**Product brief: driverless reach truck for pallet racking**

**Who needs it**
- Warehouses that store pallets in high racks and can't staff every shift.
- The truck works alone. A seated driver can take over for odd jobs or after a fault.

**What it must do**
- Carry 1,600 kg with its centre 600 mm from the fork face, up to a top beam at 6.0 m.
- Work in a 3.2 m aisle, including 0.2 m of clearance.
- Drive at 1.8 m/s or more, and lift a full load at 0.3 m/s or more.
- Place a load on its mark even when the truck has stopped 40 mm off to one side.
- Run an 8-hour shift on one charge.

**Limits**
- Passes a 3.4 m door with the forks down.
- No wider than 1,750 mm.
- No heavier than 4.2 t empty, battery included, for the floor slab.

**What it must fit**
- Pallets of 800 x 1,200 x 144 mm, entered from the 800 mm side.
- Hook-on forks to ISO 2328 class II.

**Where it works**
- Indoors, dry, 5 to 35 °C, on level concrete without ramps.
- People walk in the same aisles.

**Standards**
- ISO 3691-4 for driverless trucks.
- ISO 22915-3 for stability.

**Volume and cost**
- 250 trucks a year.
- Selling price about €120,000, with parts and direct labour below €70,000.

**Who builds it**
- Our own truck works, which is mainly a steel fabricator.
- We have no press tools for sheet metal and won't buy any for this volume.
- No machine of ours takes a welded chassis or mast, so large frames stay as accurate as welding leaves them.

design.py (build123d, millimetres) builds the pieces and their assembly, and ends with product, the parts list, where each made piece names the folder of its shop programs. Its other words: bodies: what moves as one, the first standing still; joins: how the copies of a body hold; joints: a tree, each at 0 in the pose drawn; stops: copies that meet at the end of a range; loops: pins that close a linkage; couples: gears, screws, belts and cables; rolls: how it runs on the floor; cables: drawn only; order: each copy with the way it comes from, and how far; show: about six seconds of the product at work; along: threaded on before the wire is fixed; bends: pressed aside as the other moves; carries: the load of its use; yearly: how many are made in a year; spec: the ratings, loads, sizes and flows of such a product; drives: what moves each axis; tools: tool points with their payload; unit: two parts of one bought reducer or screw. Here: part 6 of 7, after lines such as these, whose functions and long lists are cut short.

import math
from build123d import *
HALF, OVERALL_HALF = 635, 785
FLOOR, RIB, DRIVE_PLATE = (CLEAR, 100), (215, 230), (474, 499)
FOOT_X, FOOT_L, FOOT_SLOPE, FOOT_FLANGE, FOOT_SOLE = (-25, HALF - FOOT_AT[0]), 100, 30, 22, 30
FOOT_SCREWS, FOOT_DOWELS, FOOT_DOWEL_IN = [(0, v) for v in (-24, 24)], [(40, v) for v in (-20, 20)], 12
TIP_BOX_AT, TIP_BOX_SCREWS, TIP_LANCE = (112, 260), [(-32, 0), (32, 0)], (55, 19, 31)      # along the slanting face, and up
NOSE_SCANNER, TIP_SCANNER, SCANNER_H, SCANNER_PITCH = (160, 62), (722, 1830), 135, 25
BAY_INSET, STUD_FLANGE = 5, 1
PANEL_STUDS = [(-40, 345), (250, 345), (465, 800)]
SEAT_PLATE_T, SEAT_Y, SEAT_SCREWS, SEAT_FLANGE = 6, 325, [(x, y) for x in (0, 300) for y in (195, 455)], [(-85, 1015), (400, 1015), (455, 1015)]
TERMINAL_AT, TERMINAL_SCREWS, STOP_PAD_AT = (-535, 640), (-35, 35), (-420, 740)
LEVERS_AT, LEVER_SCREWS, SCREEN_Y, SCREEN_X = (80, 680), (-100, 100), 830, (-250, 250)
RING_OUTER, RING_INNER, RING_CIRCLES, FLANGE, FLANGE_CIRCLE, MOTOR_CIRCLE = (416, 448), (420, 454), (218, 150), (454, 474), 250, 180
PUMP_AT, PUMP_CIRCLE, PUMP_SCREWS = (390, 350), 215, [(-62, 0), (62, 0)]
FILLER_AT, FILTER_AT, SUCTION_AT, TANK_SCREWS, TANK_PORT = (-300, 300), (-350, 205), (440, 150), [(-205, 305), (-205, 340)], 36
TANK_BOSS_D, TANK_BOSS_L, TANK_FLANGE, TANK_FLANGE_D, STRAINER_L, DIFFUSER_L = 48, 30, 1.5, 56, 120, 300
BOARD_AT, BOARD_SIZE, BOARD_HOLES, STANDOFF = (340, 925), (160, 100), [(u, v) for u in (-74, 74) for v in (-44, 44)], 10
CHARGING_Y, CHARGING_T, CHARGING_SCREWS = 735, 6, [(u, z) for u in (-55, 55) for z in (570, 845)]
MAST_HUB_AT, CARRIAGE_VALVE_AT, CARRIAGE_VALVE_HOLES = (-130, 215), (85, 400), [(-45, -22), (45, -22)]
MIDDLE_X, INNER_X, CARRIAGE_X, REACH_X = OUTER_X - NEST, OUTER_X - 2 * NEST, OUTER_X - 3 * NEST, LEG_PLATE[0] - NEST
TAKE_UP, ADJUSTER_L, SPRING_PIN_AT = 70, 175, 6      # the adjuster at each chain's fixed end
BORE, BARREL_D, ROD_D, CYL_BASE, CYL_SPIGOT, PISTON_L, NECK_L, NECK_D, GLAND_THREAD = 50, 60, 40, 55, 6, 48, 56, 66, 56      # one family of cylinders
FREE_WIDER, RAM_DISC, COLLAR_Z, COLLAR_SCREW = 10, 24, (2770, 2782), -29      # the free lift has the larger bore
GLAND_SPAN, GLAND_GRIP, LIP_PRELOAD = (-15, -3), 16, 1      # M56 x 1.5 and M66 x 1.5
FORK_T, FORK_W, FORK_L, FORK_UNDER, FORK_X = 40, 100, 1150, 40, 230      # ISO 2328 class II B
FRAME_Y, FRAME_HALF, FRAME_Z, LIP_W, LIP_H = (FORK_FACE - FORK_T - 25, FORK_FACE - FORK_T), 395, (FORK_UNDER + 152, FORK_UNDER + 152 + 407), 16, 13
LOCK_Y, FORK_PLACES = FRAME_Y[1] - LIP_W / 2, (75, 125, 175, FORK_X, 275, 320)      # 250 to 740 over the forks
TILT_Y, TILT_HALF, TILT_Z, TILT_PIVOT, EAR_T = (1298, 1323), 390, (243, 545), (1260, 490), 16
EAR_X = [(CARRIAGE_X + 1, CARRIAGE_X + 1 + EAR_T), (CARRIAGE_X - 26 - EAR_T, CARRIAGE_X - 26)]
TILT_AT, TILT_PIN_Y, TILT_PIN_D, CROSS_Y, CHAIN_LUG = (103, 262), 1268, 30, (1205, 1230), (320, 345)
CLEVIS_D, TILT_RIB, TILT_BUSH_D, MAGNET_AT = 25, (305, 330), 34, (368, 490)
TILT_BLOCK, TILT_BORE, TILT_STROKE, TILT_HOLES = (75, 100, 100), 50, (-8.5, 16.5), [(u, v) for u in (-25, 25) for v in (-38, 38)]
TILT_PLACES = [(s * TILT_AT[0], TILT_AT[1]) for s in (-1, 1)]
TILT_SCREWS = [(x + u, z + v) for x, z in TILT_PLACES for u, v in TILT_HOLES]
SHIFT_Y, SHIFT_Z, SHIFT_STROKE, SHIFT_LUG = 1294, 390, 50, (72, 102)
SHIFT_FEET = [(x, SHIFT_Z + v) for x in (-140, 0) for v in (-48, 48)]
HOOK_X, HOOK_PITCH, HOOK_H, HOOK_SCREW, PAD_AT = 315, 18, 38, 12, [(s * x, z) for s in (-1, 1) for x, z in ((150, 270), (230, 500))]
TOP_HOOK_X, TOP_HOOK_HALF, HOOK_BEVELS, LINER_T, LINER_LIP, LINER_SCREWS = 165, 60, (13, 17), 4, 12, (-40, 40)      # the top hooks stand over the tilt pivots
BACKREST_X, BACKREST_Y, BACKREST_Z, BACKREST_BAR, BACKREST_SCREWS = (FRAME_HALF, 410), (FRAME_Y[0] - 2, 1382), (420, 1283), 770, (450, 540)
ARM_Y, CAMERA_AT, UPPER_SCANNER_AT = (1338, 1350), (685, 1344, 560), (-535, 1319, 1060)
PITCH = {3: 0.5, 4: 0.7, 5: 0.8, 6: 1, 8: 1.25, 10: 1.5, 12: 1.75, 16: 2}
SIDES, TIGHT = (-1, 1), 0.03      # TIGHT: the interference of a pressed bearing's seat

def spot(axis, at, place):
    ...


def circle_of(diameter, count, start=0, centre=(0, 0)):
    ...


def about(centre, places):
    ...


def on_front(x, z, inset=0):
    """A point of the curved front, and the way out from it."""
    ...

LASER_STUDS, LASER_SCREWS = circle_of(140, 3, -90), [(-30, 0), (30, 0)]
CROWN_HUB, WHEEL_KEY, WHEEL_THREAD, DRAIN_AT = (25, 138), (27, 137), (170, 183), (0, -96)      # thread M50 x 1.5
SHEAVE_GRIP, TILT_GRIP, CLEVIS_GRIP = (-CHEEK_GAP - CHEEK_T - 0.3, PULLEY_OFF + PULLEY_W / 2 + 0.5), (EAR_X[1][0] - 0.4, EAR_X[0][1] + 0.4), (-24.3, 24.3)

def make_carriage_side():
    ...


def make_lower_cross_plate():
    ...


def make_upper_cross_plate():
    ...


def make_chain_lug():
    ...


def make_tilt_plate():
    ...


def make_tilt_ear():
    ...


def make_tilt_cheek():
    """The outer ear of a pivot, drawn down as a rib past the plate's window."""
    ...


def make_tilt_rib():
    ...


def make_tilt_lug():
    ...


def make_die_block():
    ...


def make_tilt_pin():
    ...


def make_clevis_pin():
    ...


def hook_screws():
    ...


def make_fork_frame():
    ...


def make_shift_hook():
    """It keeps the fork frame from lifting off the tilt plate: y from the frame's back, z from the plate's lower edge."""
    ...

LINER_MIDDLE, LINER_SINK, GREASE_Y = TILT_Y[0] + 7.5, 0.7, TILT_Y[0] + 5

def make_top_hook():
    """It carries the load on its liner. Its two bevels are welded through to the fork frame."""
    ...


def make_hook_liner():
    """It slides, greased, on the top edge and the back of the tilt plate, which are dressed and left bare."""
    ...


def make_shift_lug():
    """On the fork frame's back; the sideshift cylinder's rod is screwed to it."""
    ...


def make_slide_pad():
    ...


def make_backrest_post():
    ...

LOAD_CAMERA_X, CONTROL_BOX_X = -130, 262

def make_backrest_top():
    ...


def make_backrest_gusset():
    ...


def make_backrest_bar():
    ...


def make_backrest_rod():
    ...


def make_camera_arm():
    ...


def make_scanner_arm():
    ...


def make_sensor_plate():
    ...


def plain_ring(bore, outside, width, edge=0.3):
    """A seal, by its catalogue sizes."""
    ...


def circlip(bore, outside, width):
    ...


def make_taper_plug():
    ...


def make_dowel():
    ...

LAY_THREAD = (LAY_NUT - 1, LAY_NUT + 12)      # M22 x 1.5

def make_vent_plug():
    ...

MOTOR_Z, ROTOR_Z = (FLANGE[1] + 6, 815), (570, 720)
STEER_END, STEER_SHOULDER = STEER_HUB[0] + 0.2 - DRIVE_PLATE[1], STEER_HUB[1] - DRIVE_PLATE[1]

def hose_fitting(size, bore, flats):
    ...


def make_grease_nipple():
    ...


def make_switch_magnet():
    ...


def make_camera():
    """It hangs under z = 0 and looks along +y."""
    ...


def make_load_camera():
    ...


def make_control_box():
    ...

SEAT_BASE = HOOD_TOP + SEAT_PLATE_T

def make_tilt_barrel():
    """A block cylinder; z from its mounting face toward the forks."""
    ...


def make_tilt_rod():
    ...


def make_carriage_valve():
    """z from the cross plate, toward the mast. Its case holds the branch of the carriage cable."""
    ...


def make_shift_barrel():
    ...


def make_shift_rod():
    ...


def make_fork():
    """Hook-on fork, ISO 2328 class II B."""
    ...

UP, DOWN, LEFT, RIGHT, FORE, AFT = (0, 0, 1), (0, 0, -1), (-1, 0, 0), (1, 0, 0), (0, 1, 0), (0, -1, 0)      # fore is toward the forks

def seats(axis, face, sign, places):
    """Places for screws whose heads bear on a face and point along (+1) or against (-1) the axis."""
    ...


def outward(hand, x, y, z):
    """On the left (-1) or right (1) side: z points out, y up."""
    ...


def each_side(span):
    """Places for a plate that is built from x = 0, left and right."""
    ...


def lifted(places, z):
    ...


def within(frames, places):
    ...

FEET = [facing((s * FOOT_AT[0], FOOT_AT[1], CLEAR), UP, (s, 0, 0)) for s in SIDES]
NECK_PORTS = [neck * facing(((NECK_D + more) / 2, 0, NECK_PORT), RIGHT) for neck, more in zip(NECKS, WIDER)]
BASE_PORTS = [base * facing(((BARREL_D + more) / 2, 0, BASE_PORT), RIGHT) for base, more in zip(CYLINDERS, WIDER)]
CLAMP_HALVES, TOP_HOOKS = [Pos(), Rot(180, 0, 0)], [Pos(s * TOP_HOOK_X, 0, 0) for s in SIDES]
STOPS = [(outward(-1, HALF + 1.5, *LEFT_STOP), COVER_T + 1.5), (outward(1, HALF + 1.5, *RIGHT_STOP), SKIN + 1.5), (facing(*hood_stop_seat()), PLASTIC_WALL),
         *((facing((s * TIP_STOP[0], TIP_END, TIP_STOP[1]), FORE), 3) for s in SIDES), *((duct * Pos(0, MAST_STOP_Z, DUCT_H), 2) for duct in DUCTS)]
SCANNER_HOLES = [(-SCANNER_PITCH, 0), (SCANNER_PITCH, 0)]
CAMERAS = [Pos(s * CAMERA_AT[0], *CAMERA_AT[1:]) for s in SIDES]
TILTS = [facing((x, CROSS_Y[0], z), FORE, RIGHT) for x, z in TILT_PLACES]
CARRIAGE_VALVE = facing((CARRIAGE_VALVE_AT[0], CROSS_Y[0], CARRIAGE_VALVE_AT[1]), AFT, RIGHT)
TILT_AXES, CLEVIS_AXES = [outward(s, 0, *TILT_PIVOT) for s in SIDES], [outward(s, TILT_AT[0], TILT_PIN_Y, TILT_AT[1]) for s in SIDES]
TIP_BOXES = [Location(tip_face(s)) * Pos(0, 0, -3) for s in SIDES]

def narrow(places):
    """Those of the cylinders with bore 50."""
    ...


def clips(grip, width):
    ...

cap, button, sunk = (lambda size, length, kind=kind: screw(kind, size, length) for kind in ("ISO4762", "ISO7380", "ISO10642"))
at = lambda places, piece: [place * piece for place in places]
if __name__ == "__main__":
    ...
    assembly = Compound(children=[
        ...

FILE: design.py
        *at(narrow(BASE_PORTS) + NECK_PORTS[3:], hose_fitting(12, 6, 17)),  # Hose fitting
        BASE_PORTS[2] * hose_fitting(16, 10, 22),  # Free lift hose fitting-1
        *at(NECK_PORTS[:2], make_taper_plug()),  # Bleed plug
        NECK_PORTS[2] * make_vent_plug(),  # Cylinder vent-1
        # Fork carriage
        *at(each_side((CARRIAGE_X - 25, CARRIAGE_X)), make_carriage_side()),  # Carriage side
        Pos() * make_lower_cross_plate(),  # Lower cross plate-1
        Pos() * make_upper_cross_plate(),  # Upper cross plate-1
        Pos() * make_chain_lug(),  # Chain lug-1
        *at(TILTS, make_tilt_barrel()),  # Tilt cylinder
        *at(TILTS, make_tilt_rod()),  # Tilt cylinder rod
        *at(seats("y", CROSS_Y[1], 1, TILT_SCREWS), cap(10, 45)),  # Tilt cylinder screw
        CARRIAGE_VALVE * make_carriage_valve(),  # Carriage valve-1
        *at(within([CARRIAGE_VALVE], seats("z", 42, 1, CARRIAGE_VALVE_HOLES)), cap(6, 55)),  # Carriage valve screw
        *at(CLEVIS_AXES, make_die_block()),  # Die block
        *at(CLEVIS_AXES, make_clevis_pin()),  # Clevis pin
        *at(within(CLEVIS_AXES, clips(CLEVIS_GRIP, 1.2)), circlip(23.9, 31, 1.2)),  # Clevis circlip
        *at(TILT_AXES, make_tilt_pin()),  # Tilt pin
        *at(lifted(TILT_AXES, CARRIAGE_X - 25), plain_ring(TILT_PIN_D, TILT_BUSH_D + 0.04, 25)),  # Tilt bush
        Pos() * make_tilt_plate(),  # Tilt plate-1
        *at(each_side(EAR_X[0]), make_tilt_cheek()),  # Tilt cheek
        *at(each_side(EAR_X[1]), make_tilt_ear()),  # Tilt ear
        *at([Pos(x, 0, 0) for x, _ in TILT_PLACES], make_tilt_lug()),  # Tilt lug
        Pos() * make_tilt_rib(),  # Tilt rib-1
        *at(seats("y", TILT_Y[1], 1, PAD_AT), make_slide_pad()),  # Slide pad
        *at(seats("y", TILT_Y[0], -1, [(s * MAGNET_AT[0], MAGNET_AT[1]) for s in SIDES]), make_switch_magnet()),  # Switch magnet
        Pos() * make_shift_barrel(),  # Sideshift cylinder-1
        Pos() * make_shift_rod(),  # Sideshift cylinder rod-1
        *at(seats("y", TILT_Y[0] - 14, -1, SHIFT_FEET), cap(10, 35)),  # Flange screw
        Pos() * make_fork_frame(),  # Fork frame-1
        *at([Pos(s * HOOK_X, FRAME_Y[0], TILT_Z[0] - 0.5) * Rot(0, 180, 0) for s in SIDES], make_shift_hook()),  # Shift hook
        *at(TOP_HOOKS, make_top_hook()),  # Top hook
        *at(TOP_HOOKS, make_hook_liner()),  # Hook liner
        *at(within(TOP_HOOKS, seats("z", TILT_Z[1] + LINER_SINK, -1, [(u, LINER_MIDDLE) for u in LINER_SCREWS])), sunk(5, 16)),  # Hook liner screw
        *at(within(TOP_HOOKS, [Pos(0, GREASE_Y, TILT_Z[1] + HOOK_H)]) + seats("z", TILT_AT[1] - 33, -1, [(x, TILT_PIN_Y) for x, _ in TILT_PLACES]), make_grease_nipple()),  # Grease nipple
        Pos() * make_shift_lug(),  # Shift lug-1
        outward(1, SHIFT_LUG[1], SHIFT_Y, SHIFT_Z) * cap(16, 55),  # Shift lug screw-1
        *at(seats("y", FRAME_Y[1], 1, hook_screws()), sunk(12, 45)),  # Fork frame screw
        *at([Pos(s * FORK_X, 0, 0) for s in SIDES], make_fork()),  # Fork
        *at([Pos(s * FORK_X, LOCK_Y, FRAME_Z[1] + 30) for s in SIDES], cap(8, 35)),  # Fork lock screw
        *at(each_side(BACKREST_X), make_backrest_post()),  # Backrest post
        Pos(0, 0, BACKREST_Z[1] - 10) * make_backrest_top(),  # Backrest top-1
        Pos(-FRAME_HALF, 1360, BACKREST_Z[1] - 10) * make_backrest_gusset(),  # Backrest gusset-1
        Pos(0, 0, BACKREST_BAR) * make_backrest_bar(),  # Backrest bar-1
        *at([Pos(x, 0, BACKREST_BAR + 10) for x in (-260, -50, 120)], make_backrest_rod()),  # Backrest rod
        *at([Pos(0, sum(ARM_Y) / 2, 0) * Rot(0, 0, 90 - 90 * s) for s in SIDES], make_camera_arm()),  # Camera arm
        Pos(0, sum(ARM_Y) / 2, 0) * Rot(0, 0, 180) * make_scanner_arm(),  # Scanner arm-1
        *at([*CAMERAS, Pos(*UPPER_SCANNER_AT) * Rot(0, 0, 90)], make_sensor_plate()),  # Sensor plate
        *at([outward(s, BACKREST_X[1], sum(FRAME_Y) / 2, z) for s in SIDES for z in BACKREST_SCREWS], cap(12, 35)),  # Backrest screw
        *at(CAMERAS, make_camera()),  # Side camera
        *at(within(CAMERAS, seats("z", 5, 1, [(0, -SCANNER_PITCH), (0, SCANNER_PITCH)])), cap(5, 12)),  # Unit screw
        Pos(LOAD_CAMERA_X, 1355, BACKREST_BAR + 10) * make_load_camera(),  # Load camera-1
        Pos(CONTROL_BOX_X, 1355, BACKREST_BAR + 10) * make_control_box(),  # Load sensor box-1
        *at(seats("z", BACKREST_BAR, -1, [(LOAD_CAMERA_X + u, 1355) for u in (-25, 25)] + [(CONTROL_BOX_X + u, 1355) for u in (-90, 90)]), cap(5, 20)),  # Backrest unit screw
        # On the charging plate
        *at(seats("x", HALF - 3, 1, about((CHARGING_Y, 0), CHARGING_SCREWS)), cap(5, 12)),  # Unit screw
        # On the anti-tip feet
        *at(within(FEET, seats("z", -FOOT_DOWEL_IN, 1, FOOT_DOWELS)), make_dowel()),  # Lid dowel
        *at(within(FEET, seats("z", -FOOT_FLANGE, -1, FOOT_SCREWS)), cap(16, 40)),  # Mast foot bolt
    ])


# ==== Product ===================================================================================
def named(text):
    """Copies from a short list: "Rib 1-2, Post" gives Rib-1, Rib-2, Post-1."""
    out = []
    for item in text.split(","):
        name, _, count = item.strip().rpartition(" ")
        name, count = (name, count) if count[0].isdigit() else (item.strip(), "1")
        first, _, last = count.partition("-")
        out += [f"{name}-{k}" for k in range(int(first), int(last or first) + 1)]
    return out


def made(material, finish, names, **more):
    return {name: {"folder": name.lower().replace(" ", "_"), "material": material, "finish": finish, **more} for name in names.split(", ")}


def bought(title, finish, grams, material=None, **more):
    usual = "PA6" if "plastic" in finish else finish if finish in ("aluminium", "brass", "copper") else "steel"
    return {"bought": title, "finish": finish, "material": material or usual, "grams": grams, **more}


def standard(title, names, finish="zinc steel"):
    return {name: {"bought": title, "finish": finish} for name in names.split(", ")}


def threads(size, axis, span, places=((0, 0),), male=False, pitch=None):
    return [{"male": male, "d": size, "pitch": pitch or PITCH[size], "from": list(spot(axis, span[0], p)), "to": list(spot(axis, span[1], p))} for p in places]


def joined(kind, *lists):
    """Each list reads "A: B, C": A is joined to B and to C."""
    return [[a, b, kind] for text in lists for a in named(text.split(":")[0]) for b in named(text.split(":")[1])]


def paired(kind, first, second):
    return [[a, b, kind] for a, b in zip(named(first), named(second), strict=True)]


def put(names, way=None, travel=150):
    """One step; a list of moves in place of the way is a path."""
    step = {"put": [names] if names[0] == "@" else named(names)}
    return step if way is None else {**step, "path": way} if isinstance(way, list) else {**step, "from": list(way), "travel": travel}


def group(name, *steps):
    return {"group": name, "steps": list(steps)}


def move(way, length):
    return list(Vector(way) * length)


def out_of(place):
    return tuple(place.z_axis.direction)


S355, SHEET, TURNING = "structural steel S355", "steel DC01", "steel C45"
GREY, MAST_GREY, ORANGE, BLACK = "#4a4b4d paint", "#3d3e40 paint", "#f58a3c paint", "#1c1c1e plastic"
TRIM, STEEL, DARK = "#4c4e52 plastic", "steel", "blackened steel"

PIECES = {
    **made(S355, GREY, "Bulkhead, Floor plate, Rib, Drive plate, Front skirt, Left skirt, Right skirt, Leg side, Leg top, Leg bottom, Leg plate, Reach rail, Stub axle, Anti tip foot, "
           "Cylinder anchor, Step ledge, Footwell wall, Tread, Hatch ledge, Deck, Fan bracket, Hood stay, Hatch stay, Console stay, Pillar, Post, Handle, Roof bow, Roof beam, Roof plate, Roof bar, Box stay, "
           "Laser post, Post flange, Lamp plate, Laser plate, Left bumper, Right bumper, Hatch, Tank clamp, Leg duct end, Fan wall, Post foot, Nose bumper, Steering pad, Rail stop"),
    **made(SHEET, GREY, "Leg duct, Bay front, Riser, Box front, Box back, Box lid, Scanner stand, Nose, Nose lid, Nose shelf, Left tip wall, Right tip wall, Left tip lid, Right tip lid, Tip cheek, Tip shelf, "
           "Screen bracket, Hose tray, Box door"),
    **made(S355, ORANGE, "Sill, Right panel"),
    **made(SHEET, ORANGE, "Left cover, Cover bracket, Cover tab"),
    **made(S355, MAST_GREY, "Reach base, Reach side, Reach wall, Tower, Tower gusset, Roller stub, Mast boss, Outer upright, Mast cheek, Mast head, Mast foot, Head beam, Anchor beam, "
           "Moving upright, Middle tie, Rod bracket, Inner foot, Inner tie, Inner cap, Crosshead, Sheave cheek, Cylinder base, Cylinder neck, Main cylinder barrel, "
           "Cylinder collar, Free lift cylinder base, Free lift cylinder neck, Tilt rib, Sheave tie, Wire lug, Cylinder strap, Top hook, Shift lug, Rod ear, Reach cylinder base, Mast rest, Head guide, "
           "Free lift cylinder barrel, Reach cylinder barrel, Carriage side, Lower cross plate, Upper cross plate, Chain lug, Tilt plate, Tilt cheek, Tilt ear, Tilt lug, Fork frame, Crosshead cheek"),
    **made(SHEET, MAST_GREY, "Mast duct, Beacon shelf, Chain keeper"),
    **made(S355, "#232325 paint", "Backrest post, Backrest top, Backrest gusset, Backrest bar, Backrest rod, Camera arm, Scanner arm, Sensor plate"),
    **made(SHEET, "#232325 paint", "Seat plate"),
    **made("hardened shaft steel", "chrome", "Main cylinder rod, Free lift cylinder rod, Reach cylinder rod"),
    **made(TURNING, STEEL, "Gear cover, Gear lid, Motor flange, Wheel spacer, Bearing spacer, Axle sleeve, Piston, Free lift piston"),
    **made(TURNING, DARK, "Chain sheave, Shift hook, Axle washer, Laser spacer"),
    **made("ductile iron", DARK, "Gland, Free lift gland"),
    **made("alloy steel 42CrMo4", STEEL, "Wheel shaft, Gear rim, Sheave pin, Tilt pin, Clevis pin, Anchor pin, Rod pin"),
    **made("case-hardening steel 16MnCr5", STEEL, "Spur wheel, Motor pinion, Steering pinion"),
    **made("cast iron", MAST_GREY, "Drive hub, Load hub"),
    **made("ductile iron", MAST_GREY, "Gear case"),
    **made("aluminium 5052-H32", "aluminium", "Cooling plate"),
    **made("ABS", TRIM, "Motor hood, Hood panel, Badge, Console, Lower lining"),
    **made("ABS", "#c9cacc plastic", "Pillar lining, Roof lining"),
    **made("ABS", "#5c5f63 plastic", "Dash, Post cowl"),
    **made("acrylic", "clear", "Screen"),
    **made("acetal (POM)", BLACK, "Hose pulley, Lift hose pulley, Slide pad, Thrust pad, Hose clamp, Lift hose clamp"),
    **made("HDPE", "#e6e3d8 plastic", "Oil tank, Tank boss"),
    **made("rubber", "black rubber", "Floor mat, Step mat"),
    **made("FR4", "green", "Controller board"),
    **made(S355, STEEL, "Stop tube, Free lift stop tube, Ram head"),
    **made(SHEET, DARK, "Mast shim"),
    **made("phosphor bronze", "bronze", "Hook liner, Die block"),
    # Drives
    "Traction motor": bought("AC traction motor 48 V 7.5 kW 28 N m with encoder and temperature sensor", "#6c7074 paint", 34000, threads=threads(6, "z", (MOTOR_Z[1], MOTOR_Z[1] - 16), circle_of(132, 3, 30))),
    "Traction rotor": bought("AC traction motor 48 V 7.5 kW 28 N m with encoder and temperature sensor", STEEL, 13000),
    "Parking brake": bought("spring-applied disc brake 24 V 60 N m", "zinc steel", 6000),
    "Steering motor": bought("steering gear motor 48 V 0.6 kW, planetary 46:1, 195 N m, with bearing snout, encoder and CAN driver", "#2c2d30 paint", 11000),
    "Steering motor shaft": bought("steering gear motor 48 V 0.6 kW, planetary 46:1, 195 N m, with bearing snout, encoder and CAN driver", STEEL, 950, threads=threads(8, "z", (STEER_END, STEER_END + 19))),
    "Steering home sensor": bought("inductive proximity switch M12 x 1, flush, range 2 mm, 24 V", "nickel", 40, threads=threads(12, "z", (0, 70), male=True, pitch=1)),
    "Crown wheel": bought("spiral bevel gearbox set 5.91:1", STEEL, 6300),
    "Bevel pinion": bought("spiral bevel gearbox set 5.91:1", STEEL, 750, threads=threads(22, "z", LAY_THREAD, male=True, pitch=1.5)),
    "Slewing ring outer": bought("four-point slewing ring bearing 120 x 250 x 38, sealed", DARK, 5200),
    "Slewing ring inner": bought("four-point slewing ring bearing 120 x 250 x 38, sealed", DARK, 3900, threads=threads(10, "z", (RING_INNER[1], RING_INNER[1] - 26), circle_of(RING_CIRCLES[1], 8, 22.5))),
    **{f"{name} {half}": bought(title, STEEL, grams) for half in ("inner", "outer") for name, title, grams in (
        ("Load bearing", "ball bearing 6210-2RS", 230), ("Wheel bearing", "taper roller bearing 30210", 270), ("Layshaft bearing", "taper roller bearing 33206", 175),
        ("Pinion bearing", "ball bearing 6207-2RS C4", 145), ("Sheave bearing", "sheave roller bearing SL04 5006-PP", 175))},
    "Roller": bought("sealed mast roller bearing 45 x 107.5", STEEL, 1600),
    "Inner head roller": bought("sealed track roller bearing 52 x 24 on an eccentric stud 20 x 25", STEEL, 440),
    "Middle head roller": bought("sealed track roller bearing 35 x 18 on an eccentric stud 16 x 20", STEEL, 165),
    "Pinion needle bearing": bought("drawn cup needle bearing BK3012, closed end", STEEL, 28),
    "Reach buffer": bought("rubber buffer 25 x 15 with stud M6 x 10", "black rubber", 14, "rubber NR", threads=threads(6, "z", (0, -10), male=True)),
    "Drive tyre": bought("press-on polyurethane tyre 330 x 114", "#c98a3a plastic", 8500, "polyurethane on a steel band"),
    "Load tyre": bought("press-on polyurethane tyre 300 x 100", "#c98a3a plastic", 6000, "polyurethane on a steel band"),
    "Load wheel brake": bought("electromagnetic brake magnet 24 V 30 W 120 N m", "zinc steel", 2300),
    **{name: bought("brake armature 190 with return spring", STEEL, grams) for name, grams in (("Brake armature", 840), ("Armature spring", 45))},
    "Wheel shaft nut": bought("self-locking shaft nut M50 x 1.5", "zinc steel", 170, threads=threads(50, "z", (0, 14), pitch=1.5)),
    "Layshaft nut": bought("self-locking shaft nut M22 x 1.5", "zinc steel", 35, threads=threads(22, "z", (0, 9), pitch=1.5)),
    "Pinion shim": bought("shim ring DIN 988 30 x 42 x 1", STEEL, 5),
    "Pinion washer": bought("extra wide washer ISO 7094 M8", "zinc steel", 13),
    "Pad shim": bought("shim washers 12 x 40, in steps of 0.1", STEEL, 13),
    "Roller shim": bought("shim ring DIN 988 45 x 55 x 1", STEEL, 6),
    "Sheave shim": bought("support ring DIN 988 30 x 42 x 2.5", STEEL, 13),
    "Hood sleeve": bought("spacer sleeve 8.4 x 14 x 4", "zinc steel", 3),
    "Shaft seal": bought("radial shaft seal 65 x 90 x 10", "black rubber", 45, "rubber NBR"),
    "End cap": bought("end cap seal 90 x 8", "black rubber", 50, "rubber NBR"),
    "Wheel key": bought("parallel key DIN 6885 14 x 9 x 110", STEEL, 105),
    **{name: bought(title, DARK, grams, "spring steel", flexible=True) for name, title, grams in (
        ("Bore circlip", "circlip DIN 472 62", 11), ("Pinion circlip", "circlip DIN 471 35", 4),
        ("Roller circlip", "circlip DIN 471 45", 8), ("Pin circlip", "circlip DIN 471 30", 3), ("Clevis circlip", "circlip DIN 471 25", 2), ("Reach circlip", "circlip DIN 471 20", 1.3))},
    # Hydraulics
    "Pump motor": bought("AC pump motor 48 V 15 kW with speed and temperature sensors", "#6c7074 paint", 58000, threads=threads(8, "z", (0, 18), [place[::-1] for place in PUMP_SCREWS])),
    "Gear pump": bought("gear pump 19 cm3 250 bar", "aluminium", 5000),
    "Valve block": bought("proportional valve block 250 bar, six 24 V coils, relief valves at 210 bar and, for reaching out, 70 bar, load-holding valves and pressure sensors", "aluminium", 9000),
    **{name: bought(title, BLACK, grams, "PA6", threads=threads(TANK_PORT, "z", (0, -TANK_BOSS_L), male=True, pitch=1.5)) for name, title, grams in (
        ("Return filter", "return line filter 10 um with diffuser tube", 320), ("Suction strainer", "suction strainer 125 um, 40 l/min", 110), ("Tank breather", "drying filler breather", 90))},
    "Carriage valve": bought("directional valve block 250 bar, two 24 V CAN sections, with load-holding valves", "aluminium", 1300),
    "Hose fitting": bought("hose fitting, taper thread M12 x 1.5, with rupture valve", "zinc steel", 30, threads=threads(12, "z", (0, -7), male=True, pitch=1.5)),
    "Free lift hose fitting": bought("hose fitting, taper thread M16 x 1.5, with rupture valve", "zinc steel", 45, threads=threads(16, "z", (0, -7), male=True, pitch=1.5)),
    "Cylinder vent": bought("sintered vent plug M12 x 1.5", "brass", 8, threads=threads(12, "z", (0, -6), male=True, pitch=1.5)),
    "Gear breather": bought("sintered vent plug M12 x 1.5", "brass", 8, threads=threads(12, "z", (0, -6), male=True, pitch=1.5)),
    **{name: bought("taper socket plug DIN 906 M12 x 1.5", "zinc steel", 6, threads=threads(12, "z", (0, -7), male=True, pitch=1.5)) for name in ("Bleed plug", "Drain plug")},
    "Rod seal": bought("polyurethane rod seal 40 x 48 x 6", "#2b62b0 plastic", 4, "polyurethane rubber"),
    "Rod wiper": bought("polyurethane wiper 40 x 46 x 4", "#2b62b0 plastic", 2, "polyurethane rubber"),
    "Rod guide ring": bought("split guide ring 40 x 43 x 9.7", "#6b4a2b plastic", 4, "PTFE", flexible=True),
    "Piston seal": bought("polyurethane piston seal 50 x 42 x 6", "#2b62b0 plastic", 4, "polyurethane rubber"),
    "Piston guide ring": bought("split guide ring 50 x 47 x 5.6", "#6b4a2b plastic", 4, "PTFE", flexible=True),
    "Free lift piston seal": bought("polyurethane piston seal 60 x 52 x 6", "#2b62b0 plastic", 5, "polyurethane rubber"),
    "Free lift piston guide ring": bought("split guide ring 60 x 57 x 9.7", "#6b4a2b plastic", 6, "PTFE", flexible=True),
    "Tilt cylinder": bought("hydraulic block cylinder bore 50 stroke 25, 250 bar, with position encoder", MAST_GREY, 4500, threads=threads(10, "z", (0, -22), TILT_HOLES)),
    "Tilt cylinder rod": bought("hydraulic block cylinder bore 50 stroke 25, 250 bar, with position encoder", "chrome", 1400),
    "Sideshift cylinder": bought("hydraulic cylinder bore 50 rod 28 stroke 100, 250 bar, with position encoder", MAST_GREY, 2600),
    "Sideshift cylinder rod": bought("hydraulic cylinder bore 50 rod 28 stroke 100, 250 bar, with position encoder", "chrome", 1200, threads=threads(16, "x", (SHIFT_LUG[0], SHIFT_LUG[0] - 34), [(SHIFT_Y, SHIFT_Z)])),
    "Chain anchor": bought("leaf chain anchor bolt M16 for BL644", DARK, 280, threads=threads(16, "z", (0, -82), male=True)),
    "Chain adjuster": bought("leaf chain adjusting bolt M16 x 175 for BL644", DARK, 430, threads=threads(16, "z", (0, -ADJUSTER_L), male=True)),
    "Spring pin": bought("slotted spring pin ISO 8752 4 x 26", "blackened steel", 1.3),
    "Tilt bush": bought("PTFE-lined plain bush ISO 3547 30 x 34 x 25", "bronze", 38, "steel-backed bronze"),
    "Grease nipple": bought("grease nipple DIN 71412 A M6", "zinc steel", 3, threads=threads(6, "z", (0, -5.5), male=True)),
    "Switch magnet": bought("actuating pot magnet 20 x 18 with stud M6", "zinc steel", 45, threads=threads(6, "z", (0, -10), male=True)),
    "Fork": bought("forged fork 40 x 100 x 1150 ISO 2328 II B", "#55575a paint", 49000, threads=threads(8, "z", (FRAME_Z[1] + 15, FRAME_Z[1]), [(0, LOCK_Y)])),
    # Supply and controls
    **{name: bought("lithium-ion battery 48 V 620 Ah, ballasted, with protection, thermistor and charging contacts", finish, grams) for name, finish, grams in (
        ("Battery", "#a9abaf paint", 1020000), ("Charging plate", BLACK, 700), ("Charging contact", "copper", 135), ("Pilot contact", "copper", 60))},
    "Traction inverter": bought("AC inverter 48 V 450 A with CAN and safe torque off", "#26282c plastic", 3400),
    "Pump inverter": bought("AC inverter 48 V 550 A with CAN and safe torque off", "#26282c plastic", 3400),
    "Safety controller": bought("two-channel safety controller 24 V", "#e8c520 plastic", 450),
    "Main contactor": bought("main contactor 48 V 400 A, coil 24 V", BLACK, 900),
    "Main fuse": bought("fuse 350 A in its holder", "#d8d4c8 plastic", 200),
    "Control fuse": bought("fuse 20 A in its holder", "#d8d4c8 plastic", 70),
    **{name: bought("battery connector pair 48 V 350 A, keyed, with pull handle", "#2b2c2e plastic", grams) for name, grams in (("Battery socket", 330), ("Battery plug", 300))},
    "Junction box": bought("junction box 24 V with keyed sockets", BLACK, 80, threads=threads(8, "z", (0, -16), TIP_BOX_SCREWS)),
    "Steering fuse": bought("fuse 30 A in its holder", "#d8d4c8 plastic", 120),
    "Safety fuse": bought("blade fuses 5 A and 10 A in a two-way holder", BLACK, 60),
    "Key switch": bought("key switch 22.5 mm, 48 V 20 A", BLACK, 60, threads=threads(22, "z", (0, -18), male=True, pitch=1.5)),
    "Horn": bought("electronic horn 24 V 12 W, 105 dB", BLACK, 220),
    "Converter": bought("DC converter 48 V to 24 V 600 W", "aluminium", 600),

    "Fan": bought("axial fan 120 x 38, 24 V 6 W", BLACK, 260),
    "Board standoff": bought("hexagon standoff M3 x 10", "brass", 2, threads=threads(3, "z", (0, -6), male=True) + threads(3, "z", (STANDOFF, 3))),
    "Navigation computer": bought("navigation computer 24 V 40 W", "aluminium", 2600),
    "Radio": bought("WLAN client 24 V 5 W", "aluminium", 300),
    "Radio antenna": bought("WLAN puck antenna", "#7a7c80 plastic", 110, threads=threads(6, "z", (0, 11))),
    "Rod antenna": bought("rod antenna", BLACK, 25, threads=threads(6, "z", (0, 11))),
    "Navigation laser": bought("navigation laser scanner 360 degrees, 24 V 10 W", "#79c3d2 paint", 650, threads=threads(6, "z", (0, 12), LASER_SCREWS)),
    "Navigation laser window": bought("navigation laser scanner 360 degrees, 24 V 10 W", "#a3202a plastic", 120),
    "Navigation laser cap": bought("navigation laser scanner 360 degrees, 24 V 10 W", BLACK, 40),
    "Safety scanner": bought("safety laser scanner 275 degrees, 24 V 7 W", "#2a2b2d plastic", 1150, threads=threads(5, "z", (0, 12), SCANNER_HOLES) + threads(5, "z", (SCANNER_H, SCANNER_H - 12), SCANNER_HOLES)),
    "Side camera": bought("3D camera 24 V 10 W", "#45464a paint", 800, threads=threads(5, "z", (0, -12), [(0, -SCANNER_PITCH), (0, SCANNER_PITCH)])),
    "Load camera": bought("pallet detection camera 24 V 10 W", "#45464a paint", 600, threads=threads(5, "z", (0, 12), [(-25, 0), (25, 0)])),
    "Load sensor box": bought("load sensor hub 24 V with CAN, in its case", "#303133 paint", 4500, threads=threads(5, "z", (0, 12), [(-90, 0), (90, 0)])),
    "Mast hub": bought("CAN input and output module 24 V", BLACK, 250),
    "Draw wire encoder": bought("draw-wire encoder 3 m, 24 V CAN", "aluminium", 400),
    "Mast reference switch": bought("magnetic reference switch 24 V", BLACK, 60),
    "Terminal": bought("vehicle terminal 24 V 8 W", "#35373a plastic", 1400, threads=threads(6, "z", (0, 14), [(0, v) for v in TERMINAL_SCREWS])),
    "Terminal bezel": bought("vehicle terminal 24 V 8 W", "#b9bec4 plastic", 40),
    "Terminal display": bought("vehicle terminal 24 V 8 W", "#b5cf8a plastic", 40),
    "Lever console": bought("fingertip lever console 24 V CAN", "#35373a plastic", 900, threads=threads(6, "z", (0, 13), [(u, 0) for u in LEVER_SCREWS])),
    "Steering module": bought("steering module with encoder on its cast arm, 24 V CAN", TRIM, 5200, "aluminium"),
    "Steering module wheel": bought("steering module with encoder on its cast arm, 24 V CAN", "#58595c plastic", 600),
    "Pedal unit": bought("pedal unit: presence, brake and travel, 24 V", BLACK, 1800, threads=threads(6, "z", (0, 12), [(0, -80), (0, 80)])),
    "Seat base": bought("suspension seat on slide rails", "#1e1e20 paint", 11000, threads=threads(6, "z", (SEAT_BASE, SEAT_BASE + 14), SEAT_SCREWS)),
    "Seat cushion": bought("suspension seat on slide rails", "#48484a plastic", 3000),
    "Seat back": bought("suspension seat on slide rails", "#48484a plastic", 4500),
    "Mirror": bought("panoramic mirror", TRIM, 350, threads=threads(8, "z", (0, -16))),
    "Spot lamp": bought("LED warning spot 24 V 6 W", "#3a3b3e paint", 450, threads=threads(8, "z", (0, 16))),
    "Spot lamp lens": bought("LED warning spot 24 V 6 W", "#6f737b plastic", 30),
    "Marker lamp": bought("amber LED marker lamp 24 V 2 W", "#f09a14 plastic", 90),
    "Beacon": bought("amber LED beacon 24 V 4 W", "#35373a plastic", 200, threads=threads(6, "z", (0, 14))),
    "Beacon dome": bought("amber LED beacon 24 V 4 W", "#f08a1e plastic", 60),
    "Stop button": bought("emergency stop button 22.5 mm, two NC contacts", BLACK, 35, threads=threads(22, "z", (0, -18), male=True, pitch=1.5)),
    "Stop button collar": bought("yellow shroud 22.5 mm", "#f2d022 plastic", 15),
    "Stop button head": bought("emergency stop button 22.5 mm, two NC contacts", "#e03a20 plastic", 20),
    "Stop pad": bought("emergency stop palm button 22.5 mm, two NC contacts", "#e03a20 plastic", 70, threads=threads(22, "z", (0, -18), male=True, pitch=1.5)),
    "Panel nut": bought("lock nut M22 x 1.5", BLACK, 3, threads=threads(22, "z", (0, 6), pitch=1.5)),
    "Stop button plate": bought("legend plate 22.5 mm", BLACK, 12),
    "Box grommet": bought("cable grommet 16 x 12 x 2", "black rubber", 1, "rubber EPDM"),
    "Roof grommet": bought("cable grommet 14 x 8 x 6", "black rubber", 1, "rubber EPDM"),
    "Post grommet": bought("cable grommet 14 x 8 x 4", "black rubber", 1, "rubber EPDM"),
    "Blind grommet": bought("blind grommet 20 x 2", "black rubber", 2, "rubber EPDM"),
    "Bulkhead grommet": bought("cable grommet 20 x 16 x 20", "black rubber", 4, "rubber EPDM"),
    "Skirt grommet": bought("cable grommet 20 x 16 x 10", "black rubber", 2, "rubber EPDM"),
    "Wall grommet": bought("slit hose grommet 32 x 17 x 20", "black rubber", 16, "rubber EPDM"),
    "Hood panel stud": bought("weld stud ISO 13918 PT M6 x 12", STEEL, 3, threads=threads(6, "z", (STUD_FLANGE, 12), male=True)),
    "Earth strap": bought("antistatic floor strap, conductive rubber", "black rubber", 20, "rubber"),
    # Standard parts. Screws are of grade 8.8 and go in with medium thread lock, unless they have a lock nut.
    **standard("ORING 219x3", "Cover seal", "black rubber"),
    **standard("ORING 48x2.5", "Gland seal", "black rubber"),
    **standard("ORING 58x2.5", "Free lift gland seal", "black rubber"),
    **standard("ORING 13x2", "Piston face seal", "black rubber"),
    **standard("ISO2338 8x24", "Lid dowel", STEEL),
    **standard("ISO10511 M4", "Marker lamp nut"),
    **standard("ISO7040 M6", "Earth strap nut, Hood panel nut, Cover nut"),
    **standard("ISO7040 M16", "Chain anchor nut"),
    **standard("ISO4035 M16", "Adjuster lock nut"),
    **standard("ISO4035 M12x1", "Sensor lock nut"),
    **standard("ISO7380 M6x16", "Earth strap screw"),
    **standard("ISO7380 M6x8", "Mast duct screw", DARK),
    "Panel washer": bought("wide washer ISO 7093 M6", DARK, 3),
    **standard("ISO7380 M6x12", "Short cover screw", DARK),
    **standard("ISO7380 M6x16", "Cover screw, Beacon screw, Console screw", DARK),
    **standard("ISO7380 M6x20", "Collar screw", DARK),
    **standard("ISO7380 M8x12", "Nose screw", DARK),
    **standard("ISO7380 M8x16", "Bumper screw, Tip screw, Armature screw", DARK),
    **standard("ISO7380 M8x20", "Roof screw, Pinion screw", DARK),
    **standard("ISO10642 M6x16", "Seat screw"),
    **standard("ISO10642 M5x16", "Hook liner screw"),
    **standard("ISO7380 M6x35", "Hose clamp screw", DARK),
    **standard("ISO10642 M12x45", "Fork frame screw"),
    **standard("ISO10642 M12x60", "Rail stop screw"),
    **standard("ISO4026 M8x16", "Head roller screw", DARK),
    **standard("ISO4762 M3x6", "Board screw"),
    **standard("ISO4762 M4x20", "Marker lamp screw"),
    **standard("ISO4762 M4x45", "Fan screw"),
    **standard("ISO7380 M5x8", "Dash screw", DARK),
    **standard("ISO4762 M5x10", "Short unit screw"),
    **standard("ISO4762 M5x12", "Scanner screw, Unit screw"),
    **standard("ISO4762 M5x16", "Cooling plate screw"),
    **standard("ISO4762 M5x20", "Backrest unit screw"),
    **standard("ISO4762 M5x30", "Mast switch screw"),
    **standard("ISO4762 M6x16", "Inverter screw, Encoder screw"),
    **standard("ISO4762 M6x20", "Wheel brake screw"),
    **standard("ISO4762 M6x35", "Laser plate screw"),
    **standard("ISO4762 M6x55", "Carriage valve screw"),
    **standard("ISO4762 M6x70", "Parking brake screw"),
    **standard("ISO4762 M8x25", "Bracket screw"),
    **standard("ISO4762 M8x30", "Drive screw"),
    **standard("ISO4762 M8x35", "Fork lock screw"),
    **standard("ISO4762 M10x30", "Gear lid screw"),
    **standard("ISO4762 M10x35", "Flange screw"),
    **standard("ISO4762 M10x45", "Rim screw, Tilt cylinder screw"),
    **standard("ISO4762 M10x90", "Valve block screw"),
    **standard("ISO4762 M10x25", "Battery screw"),
    **standard("ISO4762 M12x30", "Axle screw"),
    **standard("ISO4762 M12x30", "Wheel bolt"),      # these are of grade 10.9, tightened to 125 N m on bare faces
    **standard("ISO4762 M12x35", "Backrest screw", DARK),
    **standard("ISO4762 M12x40", "Cylinder screw"),
    **standard("ISO4762 M12x45", "Drive unit bolt"),
    **standard("ISO4762 M12x55", "Piston screw"),
    **standard("ISO4762 M12x80", "Long cylinder screw"),
    **standard("ISO4762 M16x40", "Mast foot bolt", DARK),
    **standard("ISO4762 M16x55", "Mast boss bolt", DARK),
    **standard("ISO4762 M16x55", "Shift lug screw"),
    **standard("ISO4017 M16x70", "Draw bolt"),
}
for male, female, size in (("Gland", "Cylinder neck", GLAND_THREAD), ("Free lift gland", "Free lift cylinder neck", GLAND_THREAD + FREE_WIDER)):
    PIECES[male]["threads"] = threads(size, "z", GLAND_SPAN, male=True, pitch=1.5)
    PIECES[female]["threads"] = threads(size, "z", (NECK_L, NECK_L - GLAND_GRIP), pitch=1.5)
PIECES["Battery"]["threads"] = threads(5, "x", (HALF - CHARGING_T, HALF - 20), about((CHARGING_Y, 0), CHARGING_SCREWS))
PIECES["Wheel shaft"]["threads"] = threads(50, "z", WHEEL_THREAD, male=True, pitch=1.5)
PIECES["Tank boss"]["threads"] = threads(TANK_PORT, "z", (TANK_FLANGE, -TANK_BOSS_L), pitch=1.5)
PULLEYS = {1: "Lift hose pulley", 2: "Hose pulley 1", 3: "Hose pulley 2"}
HEADS = {1: "Ram head 1, Stop tube 1", 2: "Ram head 2, Stop tube 2", 3: "Free lift piston, Free lift piston seal, Piston face seal 1, Free lift stop tube", 4: "Piston, Piston seal, Piston face seal 2"}


def sized(name, k):
    """The copy that the k-th cylinder takes; the free lift has a wider piece of its own, and the reach a base with an eye."""
    if (name, k) == ("Cylinder base", 4):
        return "Reach cylinder base 1"
    return f"Free lift {name.lower()} 1" if k == 3 else f"{name} {min(k, 3)}"


def cylinder_parts(k):
    """What stands still and what moves in the k-th cylinder."""
    still = ", ".join(sized(name, k) for name in ("Cylinder base", "Cylinder neck", "Gland", "Gland seal", "Hose fitting"))
    return f"{still}, Rod guide ring {k}, Rod seal {k}, Rod wiper {k}", f"{HEADS[k]}, {sized('Piston guide ring', k)}, Piston screw {k}"


def rollers(span):
    return f"Roller stub {span}, Roller shim {span}, Roller {span}, Roller circlip {span}, Pad shim {span}, Thrust pad {span}"


BODIES = {
    "chassis": ["Bulkhead-1"],
    "drive unit": named("Gear case, Shaft seal, Wheel bearing outer 1-2, Gear cover, Cover seal, Drive screw 1-8, Drain plug, End cap, Layshaft bearing outer 1-2, Bore circlip 1-2, "
                        "Pinion bearing outer, Pinion needle bearing, Lid dowel 1-2, Gear lid, Gear lid screw 1-8, Gear breather, Gear rim, Slewing ring outer, Rim screw 1-8"),
    "drive wheel": named("Wheel shaft, Wheel bearing inner 1-2, Wheel spacer 1-2, Wheel key, Crown wheel, Wheel shaft nut, Drive hub, Drive tyre, Wheel bolt 1-8"),
    "layshaft": named("Bevel pinion, Pinion shim, Layshaft bearing inner 1-2, Bearing spacer, Spur wheel, Layshaft nut"),
    "traction rotor": named("Traction rotor, Motor pinion, Pinion bearing inner, Pinion circlip"),
    "steering pinion": named("Steering motor shaft, Steering pinion, Pinion washer, Pinion screw"),
    "hand wheel": named("Steering module wheel"),
    "left load wheel": named("Load hub 1, Load tyre 1, Load bearing outer 1-2, Brake armature 1, Armature spring 1, Armature screw 1-3"),
    "right load wheel": named("Load hub 2, Load tyre 2, Load bearing outer 3-4, Brake armature 2, Armature spring 2, Armature screw 4-6"),
    "outer frame": named(f"Reach base, Reach side 1-2, Reach wall, Mast hub, Unit screw 13-14, Tower 1-2, Tower gusset 1-2, {rollers('1-4')}, Mast boss 1-2, Mast boss bolt 1-8, Mast foot bolt 1-4, Outer upright 1-2, "
                         "Mast cheek 1-2, Mast head 1-2, Mast foot, Head beam, Anchor beam, Mast duct 1-2, Beacon shelf 1-2, Mast duct screw 1-12, Mast reference switch 1-2, Mast switch screw 1-4, "
                         "Marker lamp 1-2, Marker lamp screw 1-4, Marker lamp nut 1-4, Beacon 1-2, Beacon dome 1-2, Beacon screw 1-2, Stop button 6-7, Stop button collar 6-7, Stop button head 6-7, Panel nut 6-7, "
                         "Draw bolt 1-2, Wall grommet 1-3, Mast shim 1-2, Lift hose clamp 1-2, Hose clamp 1-2, Panel washer 8-11, Hose clamp screw 1-4, Chain adjuster 1-2, Adjuster lock nut 1-2, Spring pin 1-2, "
                         f"Chain anchor nut 1-2, Draw wire encoder 2, Encoder screw 3-4, {cylinder_parts(1)[0]}, {cylinder_parts(2)[0]}, Main cylinder barrel 1-2, Cylinder screw 1-2, Bleed plug 1-2, "
                         f"Cylinder collar 1-2, Collar screw 1-2, {cylinder_parts(4)[1]}, Reach cylinder rod, Rod ear 1-2, Rod pin, Reach circlip 3-4, "
                         "Mast rest 1-2, Head guide 1-2, Bracket screw 12-15, Middle head roller 1-2, Head roller screw 3-4"),
    "middle frame": named(f"Moving upright 1-2, Middle tie 1-2, Sheave tie, Wire lug, Rod bracket 1-2, {rollers('5-8')}, Sheave cheek 1-4, Sheave pin 1-2, Sheave bearing inner 1-2, Sheave shim 1-4, Pin circlip 1-4, "
                          f"{cylinder_parts(1)[1]}, {cylinder_parts(2)[1]}, Main cylinder rod 1-2, Long cylinder screw 2-3, Inner head roller 1-2, Head roller screw 1-2"),
    "inner frame": named(f"Moving upright 3-4, Inner foot, Inner tie, Inner cap, {rollers('9-12')}, Chain anchor 1-2, Chain anchor nut 3-5, {cylinder_parts(3)[0]}, Free lift cylinder barrel, "
                         "Long cylinder screw 1, Cylinder vent, Cylinder strap, Collar screw 3-4, Hose clamp 3-4, Panel washer 12-13, Hose clamp screw 5-6, Chain adjuster 3, Adjuster lock nut 3, Spring pin 3"),
    "crosshead": named(f"Crosshead, Crosshead cheek 1-2, Chain keeper, Unit screw 15-18, Sheave pin 3, Sheave bearing inner 3, Sheave shim 5-6, Pin circlip 5-6, {cylinder_parts(3)[1]}, Free lift cylinder rod, Cylinder screw 3"),
    "carriage": named(f"Carriage side 1-2, Lower cross plate, Upper cross plate, Chain lug, {rollers('13-16')}, Chain anchor 3, Chain anchor nut 6, Tilt cylinder 1-2, Tilt cylinder screw 1-8, Tilt bush 1-2, "
                      "Carriage valve, Carriage valve screw 1-2, Draw wire encoder 3, Encoder screw 5-6"),
    **{f"tilt rod {k}": named(f"Tilt cylinder rod {k}, Clevis pin {k}, Clevis circlip {2 * k - 1}-{2 * k}") for k in (1, 2)},
    **{f"die block {k}": named(f"Die block {k}") for k in (1, 2)},
    "tilt frame": named("Tilt plate, Tilt cheek 1-2, Tilt ear 1-2, Tilt pin 1-2, Pin circlip 7-10, Tilt lug 1-2, Grease nipple 3-4, Tilt rib, Slide pad 1-4, Switch magnet 1-2, Sideshift cylinder, Flange screw 13-16"),
    "fork frame": named("Fork frame, Top hook 1-2, Hook liner 1-2, Hook liner screw 1-4, Grease nipple 1-2, Shift hook 1-2, Fork frame screw 1-4, Shift lug, Shift lug screw, "
                        "Sideshift cylinder rod, Fork 1-2, Fork lock screw 1-2, Backrest post 1-2, Backrest top, Backrest gusset, Backrest bar, "
                        "Backrest rod 1-3, Camera arm 1-2, Scanner arm, Sensor plate 1-3, Backrest screw 1-4, Side camera 1-2, Unit screw 19-22, Safety scanner 5, Scanner screw 9-10, "
                        "Load camera, Load sensor box, Backrest unit screw 1-4"),
    **{f"sheave {k}": named(f"Chain sheave {k}, Sheave bearing outer {k}") for k in (1, 2, 3)},
    **{f"hose pulley {k}": named(copy) for k, copy in PULLEYS.items()},
}

# Steel is MAG welded, in fillets and butts whose beads are not drawn
# The panel studs are stud-welded and the tank's bosses spin-welded. The lid of the gear case goes on with flange sealant.
JOINS = [
    *joined("weld", "Bulkhead: Floor plate 1-2, Rib 1-2, Drive plate, Leg plate 1-2, Footwell wall, Steering pad, Hatch ledge, Deck, Fan bracket, Fan wall, Hose tray, Left skirt, Right skirt, Right panel, Leg top 1-2, Reach rail 1-2",
            "Drive plate: Rib 1-2, Fan wall, Hood stay 1-2, Hatch stay 1-2", "Floor plate 1: Rib 1, Left skirt, Front skirt, Footwell wall, Post",
            "Floor plate 2: Rib 2, Right skirt, Front skirt, Cylinder anchor 1-2", "Front skirt: Left skirt, Right skirt, Sill, Right panel",
            "Left skirt: Leg side 1, Leg duct end 1", "Right skirt: Leg side 2, Leg duct end 2, Right panel", "Tread: Riser", "Sill: Step ledge", "Footwell wall: Bay front, Steering pad", "Right panel: Hood panel stud 1-3", "Deck: Console stay 1-2",
            "Pillar: Right panel, Roof bow, Roof plate, Roof beam", "Roof bow: Roof plate, Roof beam", "Post: Roof plate, Handle",
            "Roof plate: Roof bar 1-5, Box front, Box back, Box stay 1-4, Lamp plate 1-2, Scanner stand", "Laser post: Post flange, Post foot",
            *(f"Leg plate {k}: Reach rail {k}, Stub axle {k}, Leg top {k}, Leg bottom {k}" for k in (1, 2)), *(f"Leg side {k}: Leg top {k}, Leg bottom {k}, Leg duct {k}" for k in (1, 2)),
            "Left cover: Cover bracket 1-3, Cover tab", "Nose: Nose lid, Nose shelf", "Left tip wall: Left tip lid, Tip shelf 1, Tip cheek 1", "Right tip wall: Right tip lid, Tip shelf 2, Tip cheek 2",
            "Reach base: Reach side 1-2, Reach wall, Tower 1-2", "Reach wall: Reach side 1-2, Tower 1-2, Rod ear 1-2", "Reach side 1: Roller stub 1-2, Tower gusset 1", "Reach side 2: Roller stub 3-4, Tower gusset 2",
            *(f"Mast cheek {k}: Outer upright {k}, Mast head {k}" for k in (1, 2)), "Mast foot: Outer upright 1-2, Mast cheek 1-2, Mast rest 1-2", "Mast head 1-2: Head beam, Anchor beam",
            "Moving upright 1-2: Middle tie 1-2, Sheave tie", "Sheave tie: Sheave cheek 1-4", "Moving upright 1: Wire lug", "Moving upright 3-4: Inner foot, Inner tie, Inner cap",
            *(f"Moving upright {k}: Roller stub {2 * k + 3}-{2 * k + 4}" for k in (1, 2, 3, 4)), "Crosshead: Crosshead cheek 1-2",
            "Carriage side 1-2: Lower cross plate, Upper cross plate", "Lower cross plate: Chain lug", "Carriage side 1: Roller stub 13-14", "Carriage side 2: Roller stub 15-16",
            "Tilt plate: Tilt cheek 1-2, Tilt ear 1-2, Tilt lug 1-2, Tilt rib", "Tilt rib: Tilt cheek 1-2, Tilt lug 1-2", "Fork frame: Top hook 1-2, Shift lug", "Backrest post 1-2: Backrest top, Backrest bar", "Backrest rod 1-3: Backrest top, Backrest bar", "Backrest post 1: Scanner arm",
            "Backrest top: Backrest gusset"),
    *paired("weld", "Tower 1-2, Mast duct 1-2, Moving upright 1-2, Backrest post 1-2, Camera arm 1-2, Scanner arm", "Tower gusset 1-2, Beacon shelf 1-2, Rod bracket 1-2, Camera arm 1-2, Sensor plate 1-3"),
    *paired("weld", "Cylinder base 1-2, Reach cylinder base, Cylinder neck 1-3", ", ".join(["Main cylinder barrel 1-2, Reach cylinder barrel"] * 2)),
    *joined("weld", "Free lift cylinder barrel: Free lift cylinder base, Free lift cylinder neck", "Oil tank: Tank boss 1-3", "Ram head 1: Stop tube 1", "Ram head 2: Stop tube 2"),
    # Dowels, seals and the layshaft's cones are tight by their makers' tolerances, and are drawn at their nominal sizes
    *paired("press", "Load hub 1-2, Drive hub, Chain sheave 1-3", "Load tyre 1-2, Drive tyre, Sheave bearing outer 1-3"),
    *paired("press", "Roller stub 1-16, Carriage side 1-2, Chain adjuster 1-3", "Thrust pad 1-16, Tilt bush 1-2, Spring pin 1-3"),
    *joined("press", "Anti tip foot 1: Lid dowel 3-4", "Anti tip foot 2: Lid dowel 5-6"),
    *joined("press", "Load hub 1: Load bearing outer 1-2", "Load hub 2: Load bearing outer 3-4", "Gear case: Shaft seal, Wheel bearing outer 1, Pinion needle bearing, Lid dowel 1-2", "Gear cover: Wheel bearing outer 2, End cap",
            "Wheel shaft: Wheel bearing inner 1", "Bevel pinion: Layshaft bearing inner 1-2", "Gear lid: Pinion bearing outer", "Motor pinion: Pinion bearing inner", "Tilt plate: Slide pad 1-4", "Free lift piston: Free lift stop tube"),
    *joined("snap", *(f"Sheave pin {k}: Pin circlip {2 * k - 1}-{2 * k}" for k in (1, 2, 3)), "Tilt pin 1: Pin circlip 7-8", "Tilt pin 2: Pin circlip 9-10",
            "Clevis pin 1: Clevis circlip 1-2", "Clevis pin 2: Clevis circlip 3-4", "Anchor pin: Reach circlip 1-2", "Rod pin: Reach circlip 3-4"),
    # The linings lie on beads of elastic adhesive, which takes up their growth in heat; its thickness is not drawn
    *joined("glue", "Pillar: Pillar lining", "Pillar lining: Roof lining", "Right panel: Lower lining", "Hood panel: Badge", "Hatch: Floor mat", "Tread: Step mat"),
]


def cylinder_steps(k, tube, rod, way, length):
    back, (head, *seals) = tuple(-v for v in way), HEADS[k].split(", ")
    return group(f"cylinder {k}", put(tube), put(sized("Cylinder base", k), back), *[put(f"Cylinder collar {k}", way, 300)] * (k < 3), put(sized("Cylinder neck", k), way),
                 group(f"rod {k}", put(head), *map(put, seals, (back, way, way) if k > 2 else (way,)), put(sized("Piston guide ring", k), back if k == 3 else way), put(rod, way), put(f"Piston screw {k}", back)), put(f"@rod {k}", way, length),
                 group(f"gland {k}", put(sized("Gland", k)), put(f"{sized('Gland seal', k)}, Rod seal {k}", back), put(f"Rod guide ring {k}", back), put(f"Rod wiper {k}", way)), put(f"@gland {k}", way, 700),
                 *(head_guide_steps(k) if k < 3 else ()))


def head_guide_steps(k):
    return [group(f"head guide {k}", put(f"Head guide {k}"), put(f"Middle head roller {k}", (RIGHT, LEFT)[k - 1], 40), put(f"Head roller screw {k + 2}", DOWN, 30)), put(f"@head guide {k}", UP)]


def rail_stop_steps(k, inward):
    return [group(f"rail stop {k}", put(f"Rail stop {k}"), put(f"Reach buffer {k + 2}", AFT, 50)), put(f"@rail stop {k}", FORE), put(f"Rail stop screw {2 * k - 1}-{2 * k}", inward)]


def roller_steps(first):
    left, right = f"{first}-{first + 1}", f"{first + 2}-{first + 3}"
    return [put(f"{name} {span}", way) for name in ("Roller stub", "Roller shim", "Roller", "Roller circlip", "Pad shim", "Thrust pad") for span, way in ((left, LEFT), (right, RIGHT))]


def sheave_steps(k, way):
    back = tuple(-v for v in way)
    return [group(f"sheave {k}", put(f"Chain sheave {k}"), put(f"Sheave bearing inner {k}, Sheave bearing outer {k}", way), put(f"Sheave shim {2 * k - 1}", back), put(f"Sheave shim {2 * k}", way)),
            put(f"@sheave {k}", AFT), put(f"Sheave pin {k}", [move(way, 68), move(AFT, 300)]),
            put(PULLEYS[k], [move(way, 58), move(AFT, 300)]), put(f"Pin circlip {2 * k - 1}", back, 8), put(f"Pin circlip {2 * k}", way, 8)]


def stop_steps(k):
    way = out_of(STOPS[k - 1][0])
    nut = [move(way, -160), move(DOWN, 300)] if k in (4, 5) else [move(way, -30)]      # in a leg tip it comes up past the shelf
    return [put(f"Stop button plate {k}", way)] * (k < 3) + [put(f"Stop button collar {k}", way), put(f"Stop button {k}, Stop button head {k}", way), put(f"Panel nut {k}", nut)]


def adjuster_steps(k):
    return [group(f"adjuster {k}", put(f"Chain adjuster {k}"), put(f"Adjuster lock nut {k}", DOWN)), put(f"@adjuster {k}", UP, 110), put(f"Chain anchor nut {k}", DOWN, 60), put(f"Spring pin {k}", RIGHT, 30)]


def clamp_steps(name, first, screws, washers, way):
    return [put(f"{name} {first}", way, 20), put(f"{name} {first + 1}", way, 20), put(f"Panel washer {washers}", way, 20), put(f"Hose clamp screw {screws}", way, 40)]


def both_sides(*names):
    """Steps for pieces that come from outside: the first half of the copies from the left, the others from the right."""
    steps = []
    for text in names:
        copies = named(text)
        half = len(copies) // 2
        steps += [{"put": part, "from": list(way), "travel": 150} for part, way in ((copies[:half], LEFT), (copies[half:], RIGHT))]
    return steps


def panel_step(name, k):
    """From inside, on to the k-th stud of the hood panel."""
    x, z = PANEL_STUDS[k - 1]
    return put(f"{name} {k}", [move(on_front(x, z)[1], -20), move(LEFT, x), move(DOWN, 500) if z < DRIVE_PLATE[0] else move(AFT, 400)])


def load_wheel_steps(k, way):
    back = tuple(-v for v in way)
    inside, outside = (f"Load bearing inner {n}, Load bearing outer {n}" for n in (2 * k - 1, 2 * k))
    return [put(f"Load wheel brake {k}", way), put(f"Wheel brake screw {3 * k - 2}-{3 * k}", way),
            group(f"load wheel {k}", put(f"Load hub {k}"), put(f"Load tyre {k}", way), put(inside, back), put(f"Axle sleeve {k}", way), put(outside, way),
                  put(f"Brake armature {k}, Armature spring {k}", back), put(f"Armature screw {3 * k - 2}-{3 * k}", back)),
            put(f"@load wheel {k}", way), put(f"Axle washer {k}", way), put(f"Axle screw {k}", way)]


def foot_steps(k):
    return [group(f"foot {k}", put(f"Anti tip foot {k}"), put(f"Lid dowel {2 * k + 1}-{2 * k + 2}", UP)), put(f"@foot {k}", DOWN), put(f"Mast foot bolt {2 * k + 3}-{2 * k + 4}", DOWN)]


def tip_steps(k, hand):
    return [group(f"tip {k}", put(f"{hand} tip wall"), put(f"Tip shelf {k}", DOWN), put(f"Tip cheek {k}", AFT), put(f"{hand} tip lid", UP), put(f"Earth strap {k}", DOWN), put(f"Earth strap screw {k}", UP, 20),
                  put(f"Earth strap nut {k}", DOWN), *stop_steps(k + 3), put(f"Junction box {k}", DOWN, 250), put(f"Tip screw {2 * k + 3}-{2 * k + 4}", out_of(TIP_BOXES[k - 1]), 20),
                  put(f"Safety scanner {k + 1}", [move(UP, 2), [150 if k == 1 else -150, 0, 0], move(DOWN, 200)]), put(f"Scanner screw {2 * k + 1}-{2 * k + 2}", DOWN)),
            put(f"@tip {k}", [move(UP, 5), move(FORE, 400)]), put(f"Tip screw {2 * k - 1}-{2 * k}", FORE)]


def duct_steps(k, way):
    return [group(f"duct {k}", put(f"Mast duct {k}"), put(f"Beacon shelf {k}", UP), put(f"Beacon {k}, Beacon dome {k}", UP), put(f"Beacon screw {k}", DOWN),
                  put(f"Marker lamp {k}", way), put(f"Marker lamp screw {2 * k - 1}-{2 * k}", way), put(f"Marker lamp nut {2 * k - 1}-{2 * k}", tuple(-v for v in way)),
                  *stop_steps(k + 5)), put(f"@duct {k}", way)]


ORDER = [
    # Chassis and guard, welded and painted
    put("Bulkhead"), put("Floor plate 1-2", AFT), put("Rib 1-2", AFT), put("Drive plate", AFT), put("Cylinder anchor 1-2", AFT),
    put("Hood stay 1-2, Hatch stay 1-2", UP), put("Footwell wall", AFT), put("Steering pad", RIGHT), put("Fan bracket, Fan wall, Hatch ledge", AFT), put("Hose tray", FORE),
    *(step for k, way in ((1, LEFT), (2, RIGHT)) for step in (
        group(f"leg {k}", put(f"Leg plate {k}"), put(f"Reach rail {k}", tuple(-v for v in way)), put(f"Stub axle {k}", way), put(f"Leg bottom {k}", way)), put(f"@leg {k}", FORE))),
    put("Leg top 1-2", UP), *both_sides("Leg side 1-2"), put("Left skirt", LEFT), put("Right skirt", RIGHT), put("Front skirt", AFT), *both_sides("Leg duct 1-2", "Leg duct end 1-2"),
    put("Sill", AFT), put("Step ledge", UP, 900), put("Right panel", UP, 1200), put("Deck", UP), put("Console stay 1-2", UP),
    put("Bay front", AFT), *(panel_step("Hood panel stud", k) for k in (1, 2, 3)),
    put("Pillar", UP), put("Post", UP), put("Handle", RIGHT),
    group("roof", put("Roof plate"), put("Roof bar 1-5", DOWN), put("Box stay 1-4, Lamp plate 1-2, Scanner stand", UP), put("Box front", UP), put("Box back", UP), put("Roof bow", UP)),
    put("@roof", UP), put("Roof beam", FORE),
    put("Bulkhead grommet 1-3", FORE, 40), put("Skirt grommet 1", [move(RIGHT, 20), move(FORE, 110), move(UP, 400)]),
    put("Skirt grommet 2", [move(LEFT, 235), move(FORE, 20), move(UP, 700)]),
    put("Lower lining", [[-10, 4, 0], move(UP, 60), move(LEFT, 400), move(AFT, 800)]),
    *(put(name, [[-10, 10, 0], move(DOWN, 300), move(LEFT, 400), move(AFT, 800)]) for name in ("Pillar lining", "Roof lining")), *stop_steps(2),
    group("hood panel", put("Hood panel"), put("Badge", AFT)), put("@hood panel", [move(FORE, 13), move(UP, 620), move(LEFT, 150), move(AFT, 200)]),
    *(panel_step(name, k) for k in (1, 2, 3) for name in ("Panel washer", "Hood panel nut")),
    put("Fan 1", [move(UP, 120), move(LEFT, 150)]), put("Fan screw 1-4", LEFT), put("Fan 2", [move(LEFT, 100), move(UP, 600)]), put("Fan screw 5-8", [move(LEFT, 100), move(UP, 600)]),
    *load_wheel_steps(1, LEFT), *load_wheel_steps(2, RIGHT), *foot_steps(1), *foot_steps(2),
    group("tank", put("Oil tank"), put("Tank boss 1", RIGHT), put("Tank boss 2", FORE), put("Tank boss 3", UP)), put("@tank", [move(UP, 290), move(AFT, 700)]),
    put("Suction strainer", RIGHT, 200), put("Return filter", FORE, 450),
    group("step", put("Tread"), put("Riser", UP), put("Step mat", UP)), put("@step", [move(UP, 10), move(AFT, 400)]), put("Cover screw 1-2", RIGHT, 30), put("Cover nut 1-2", LEFT, 30),
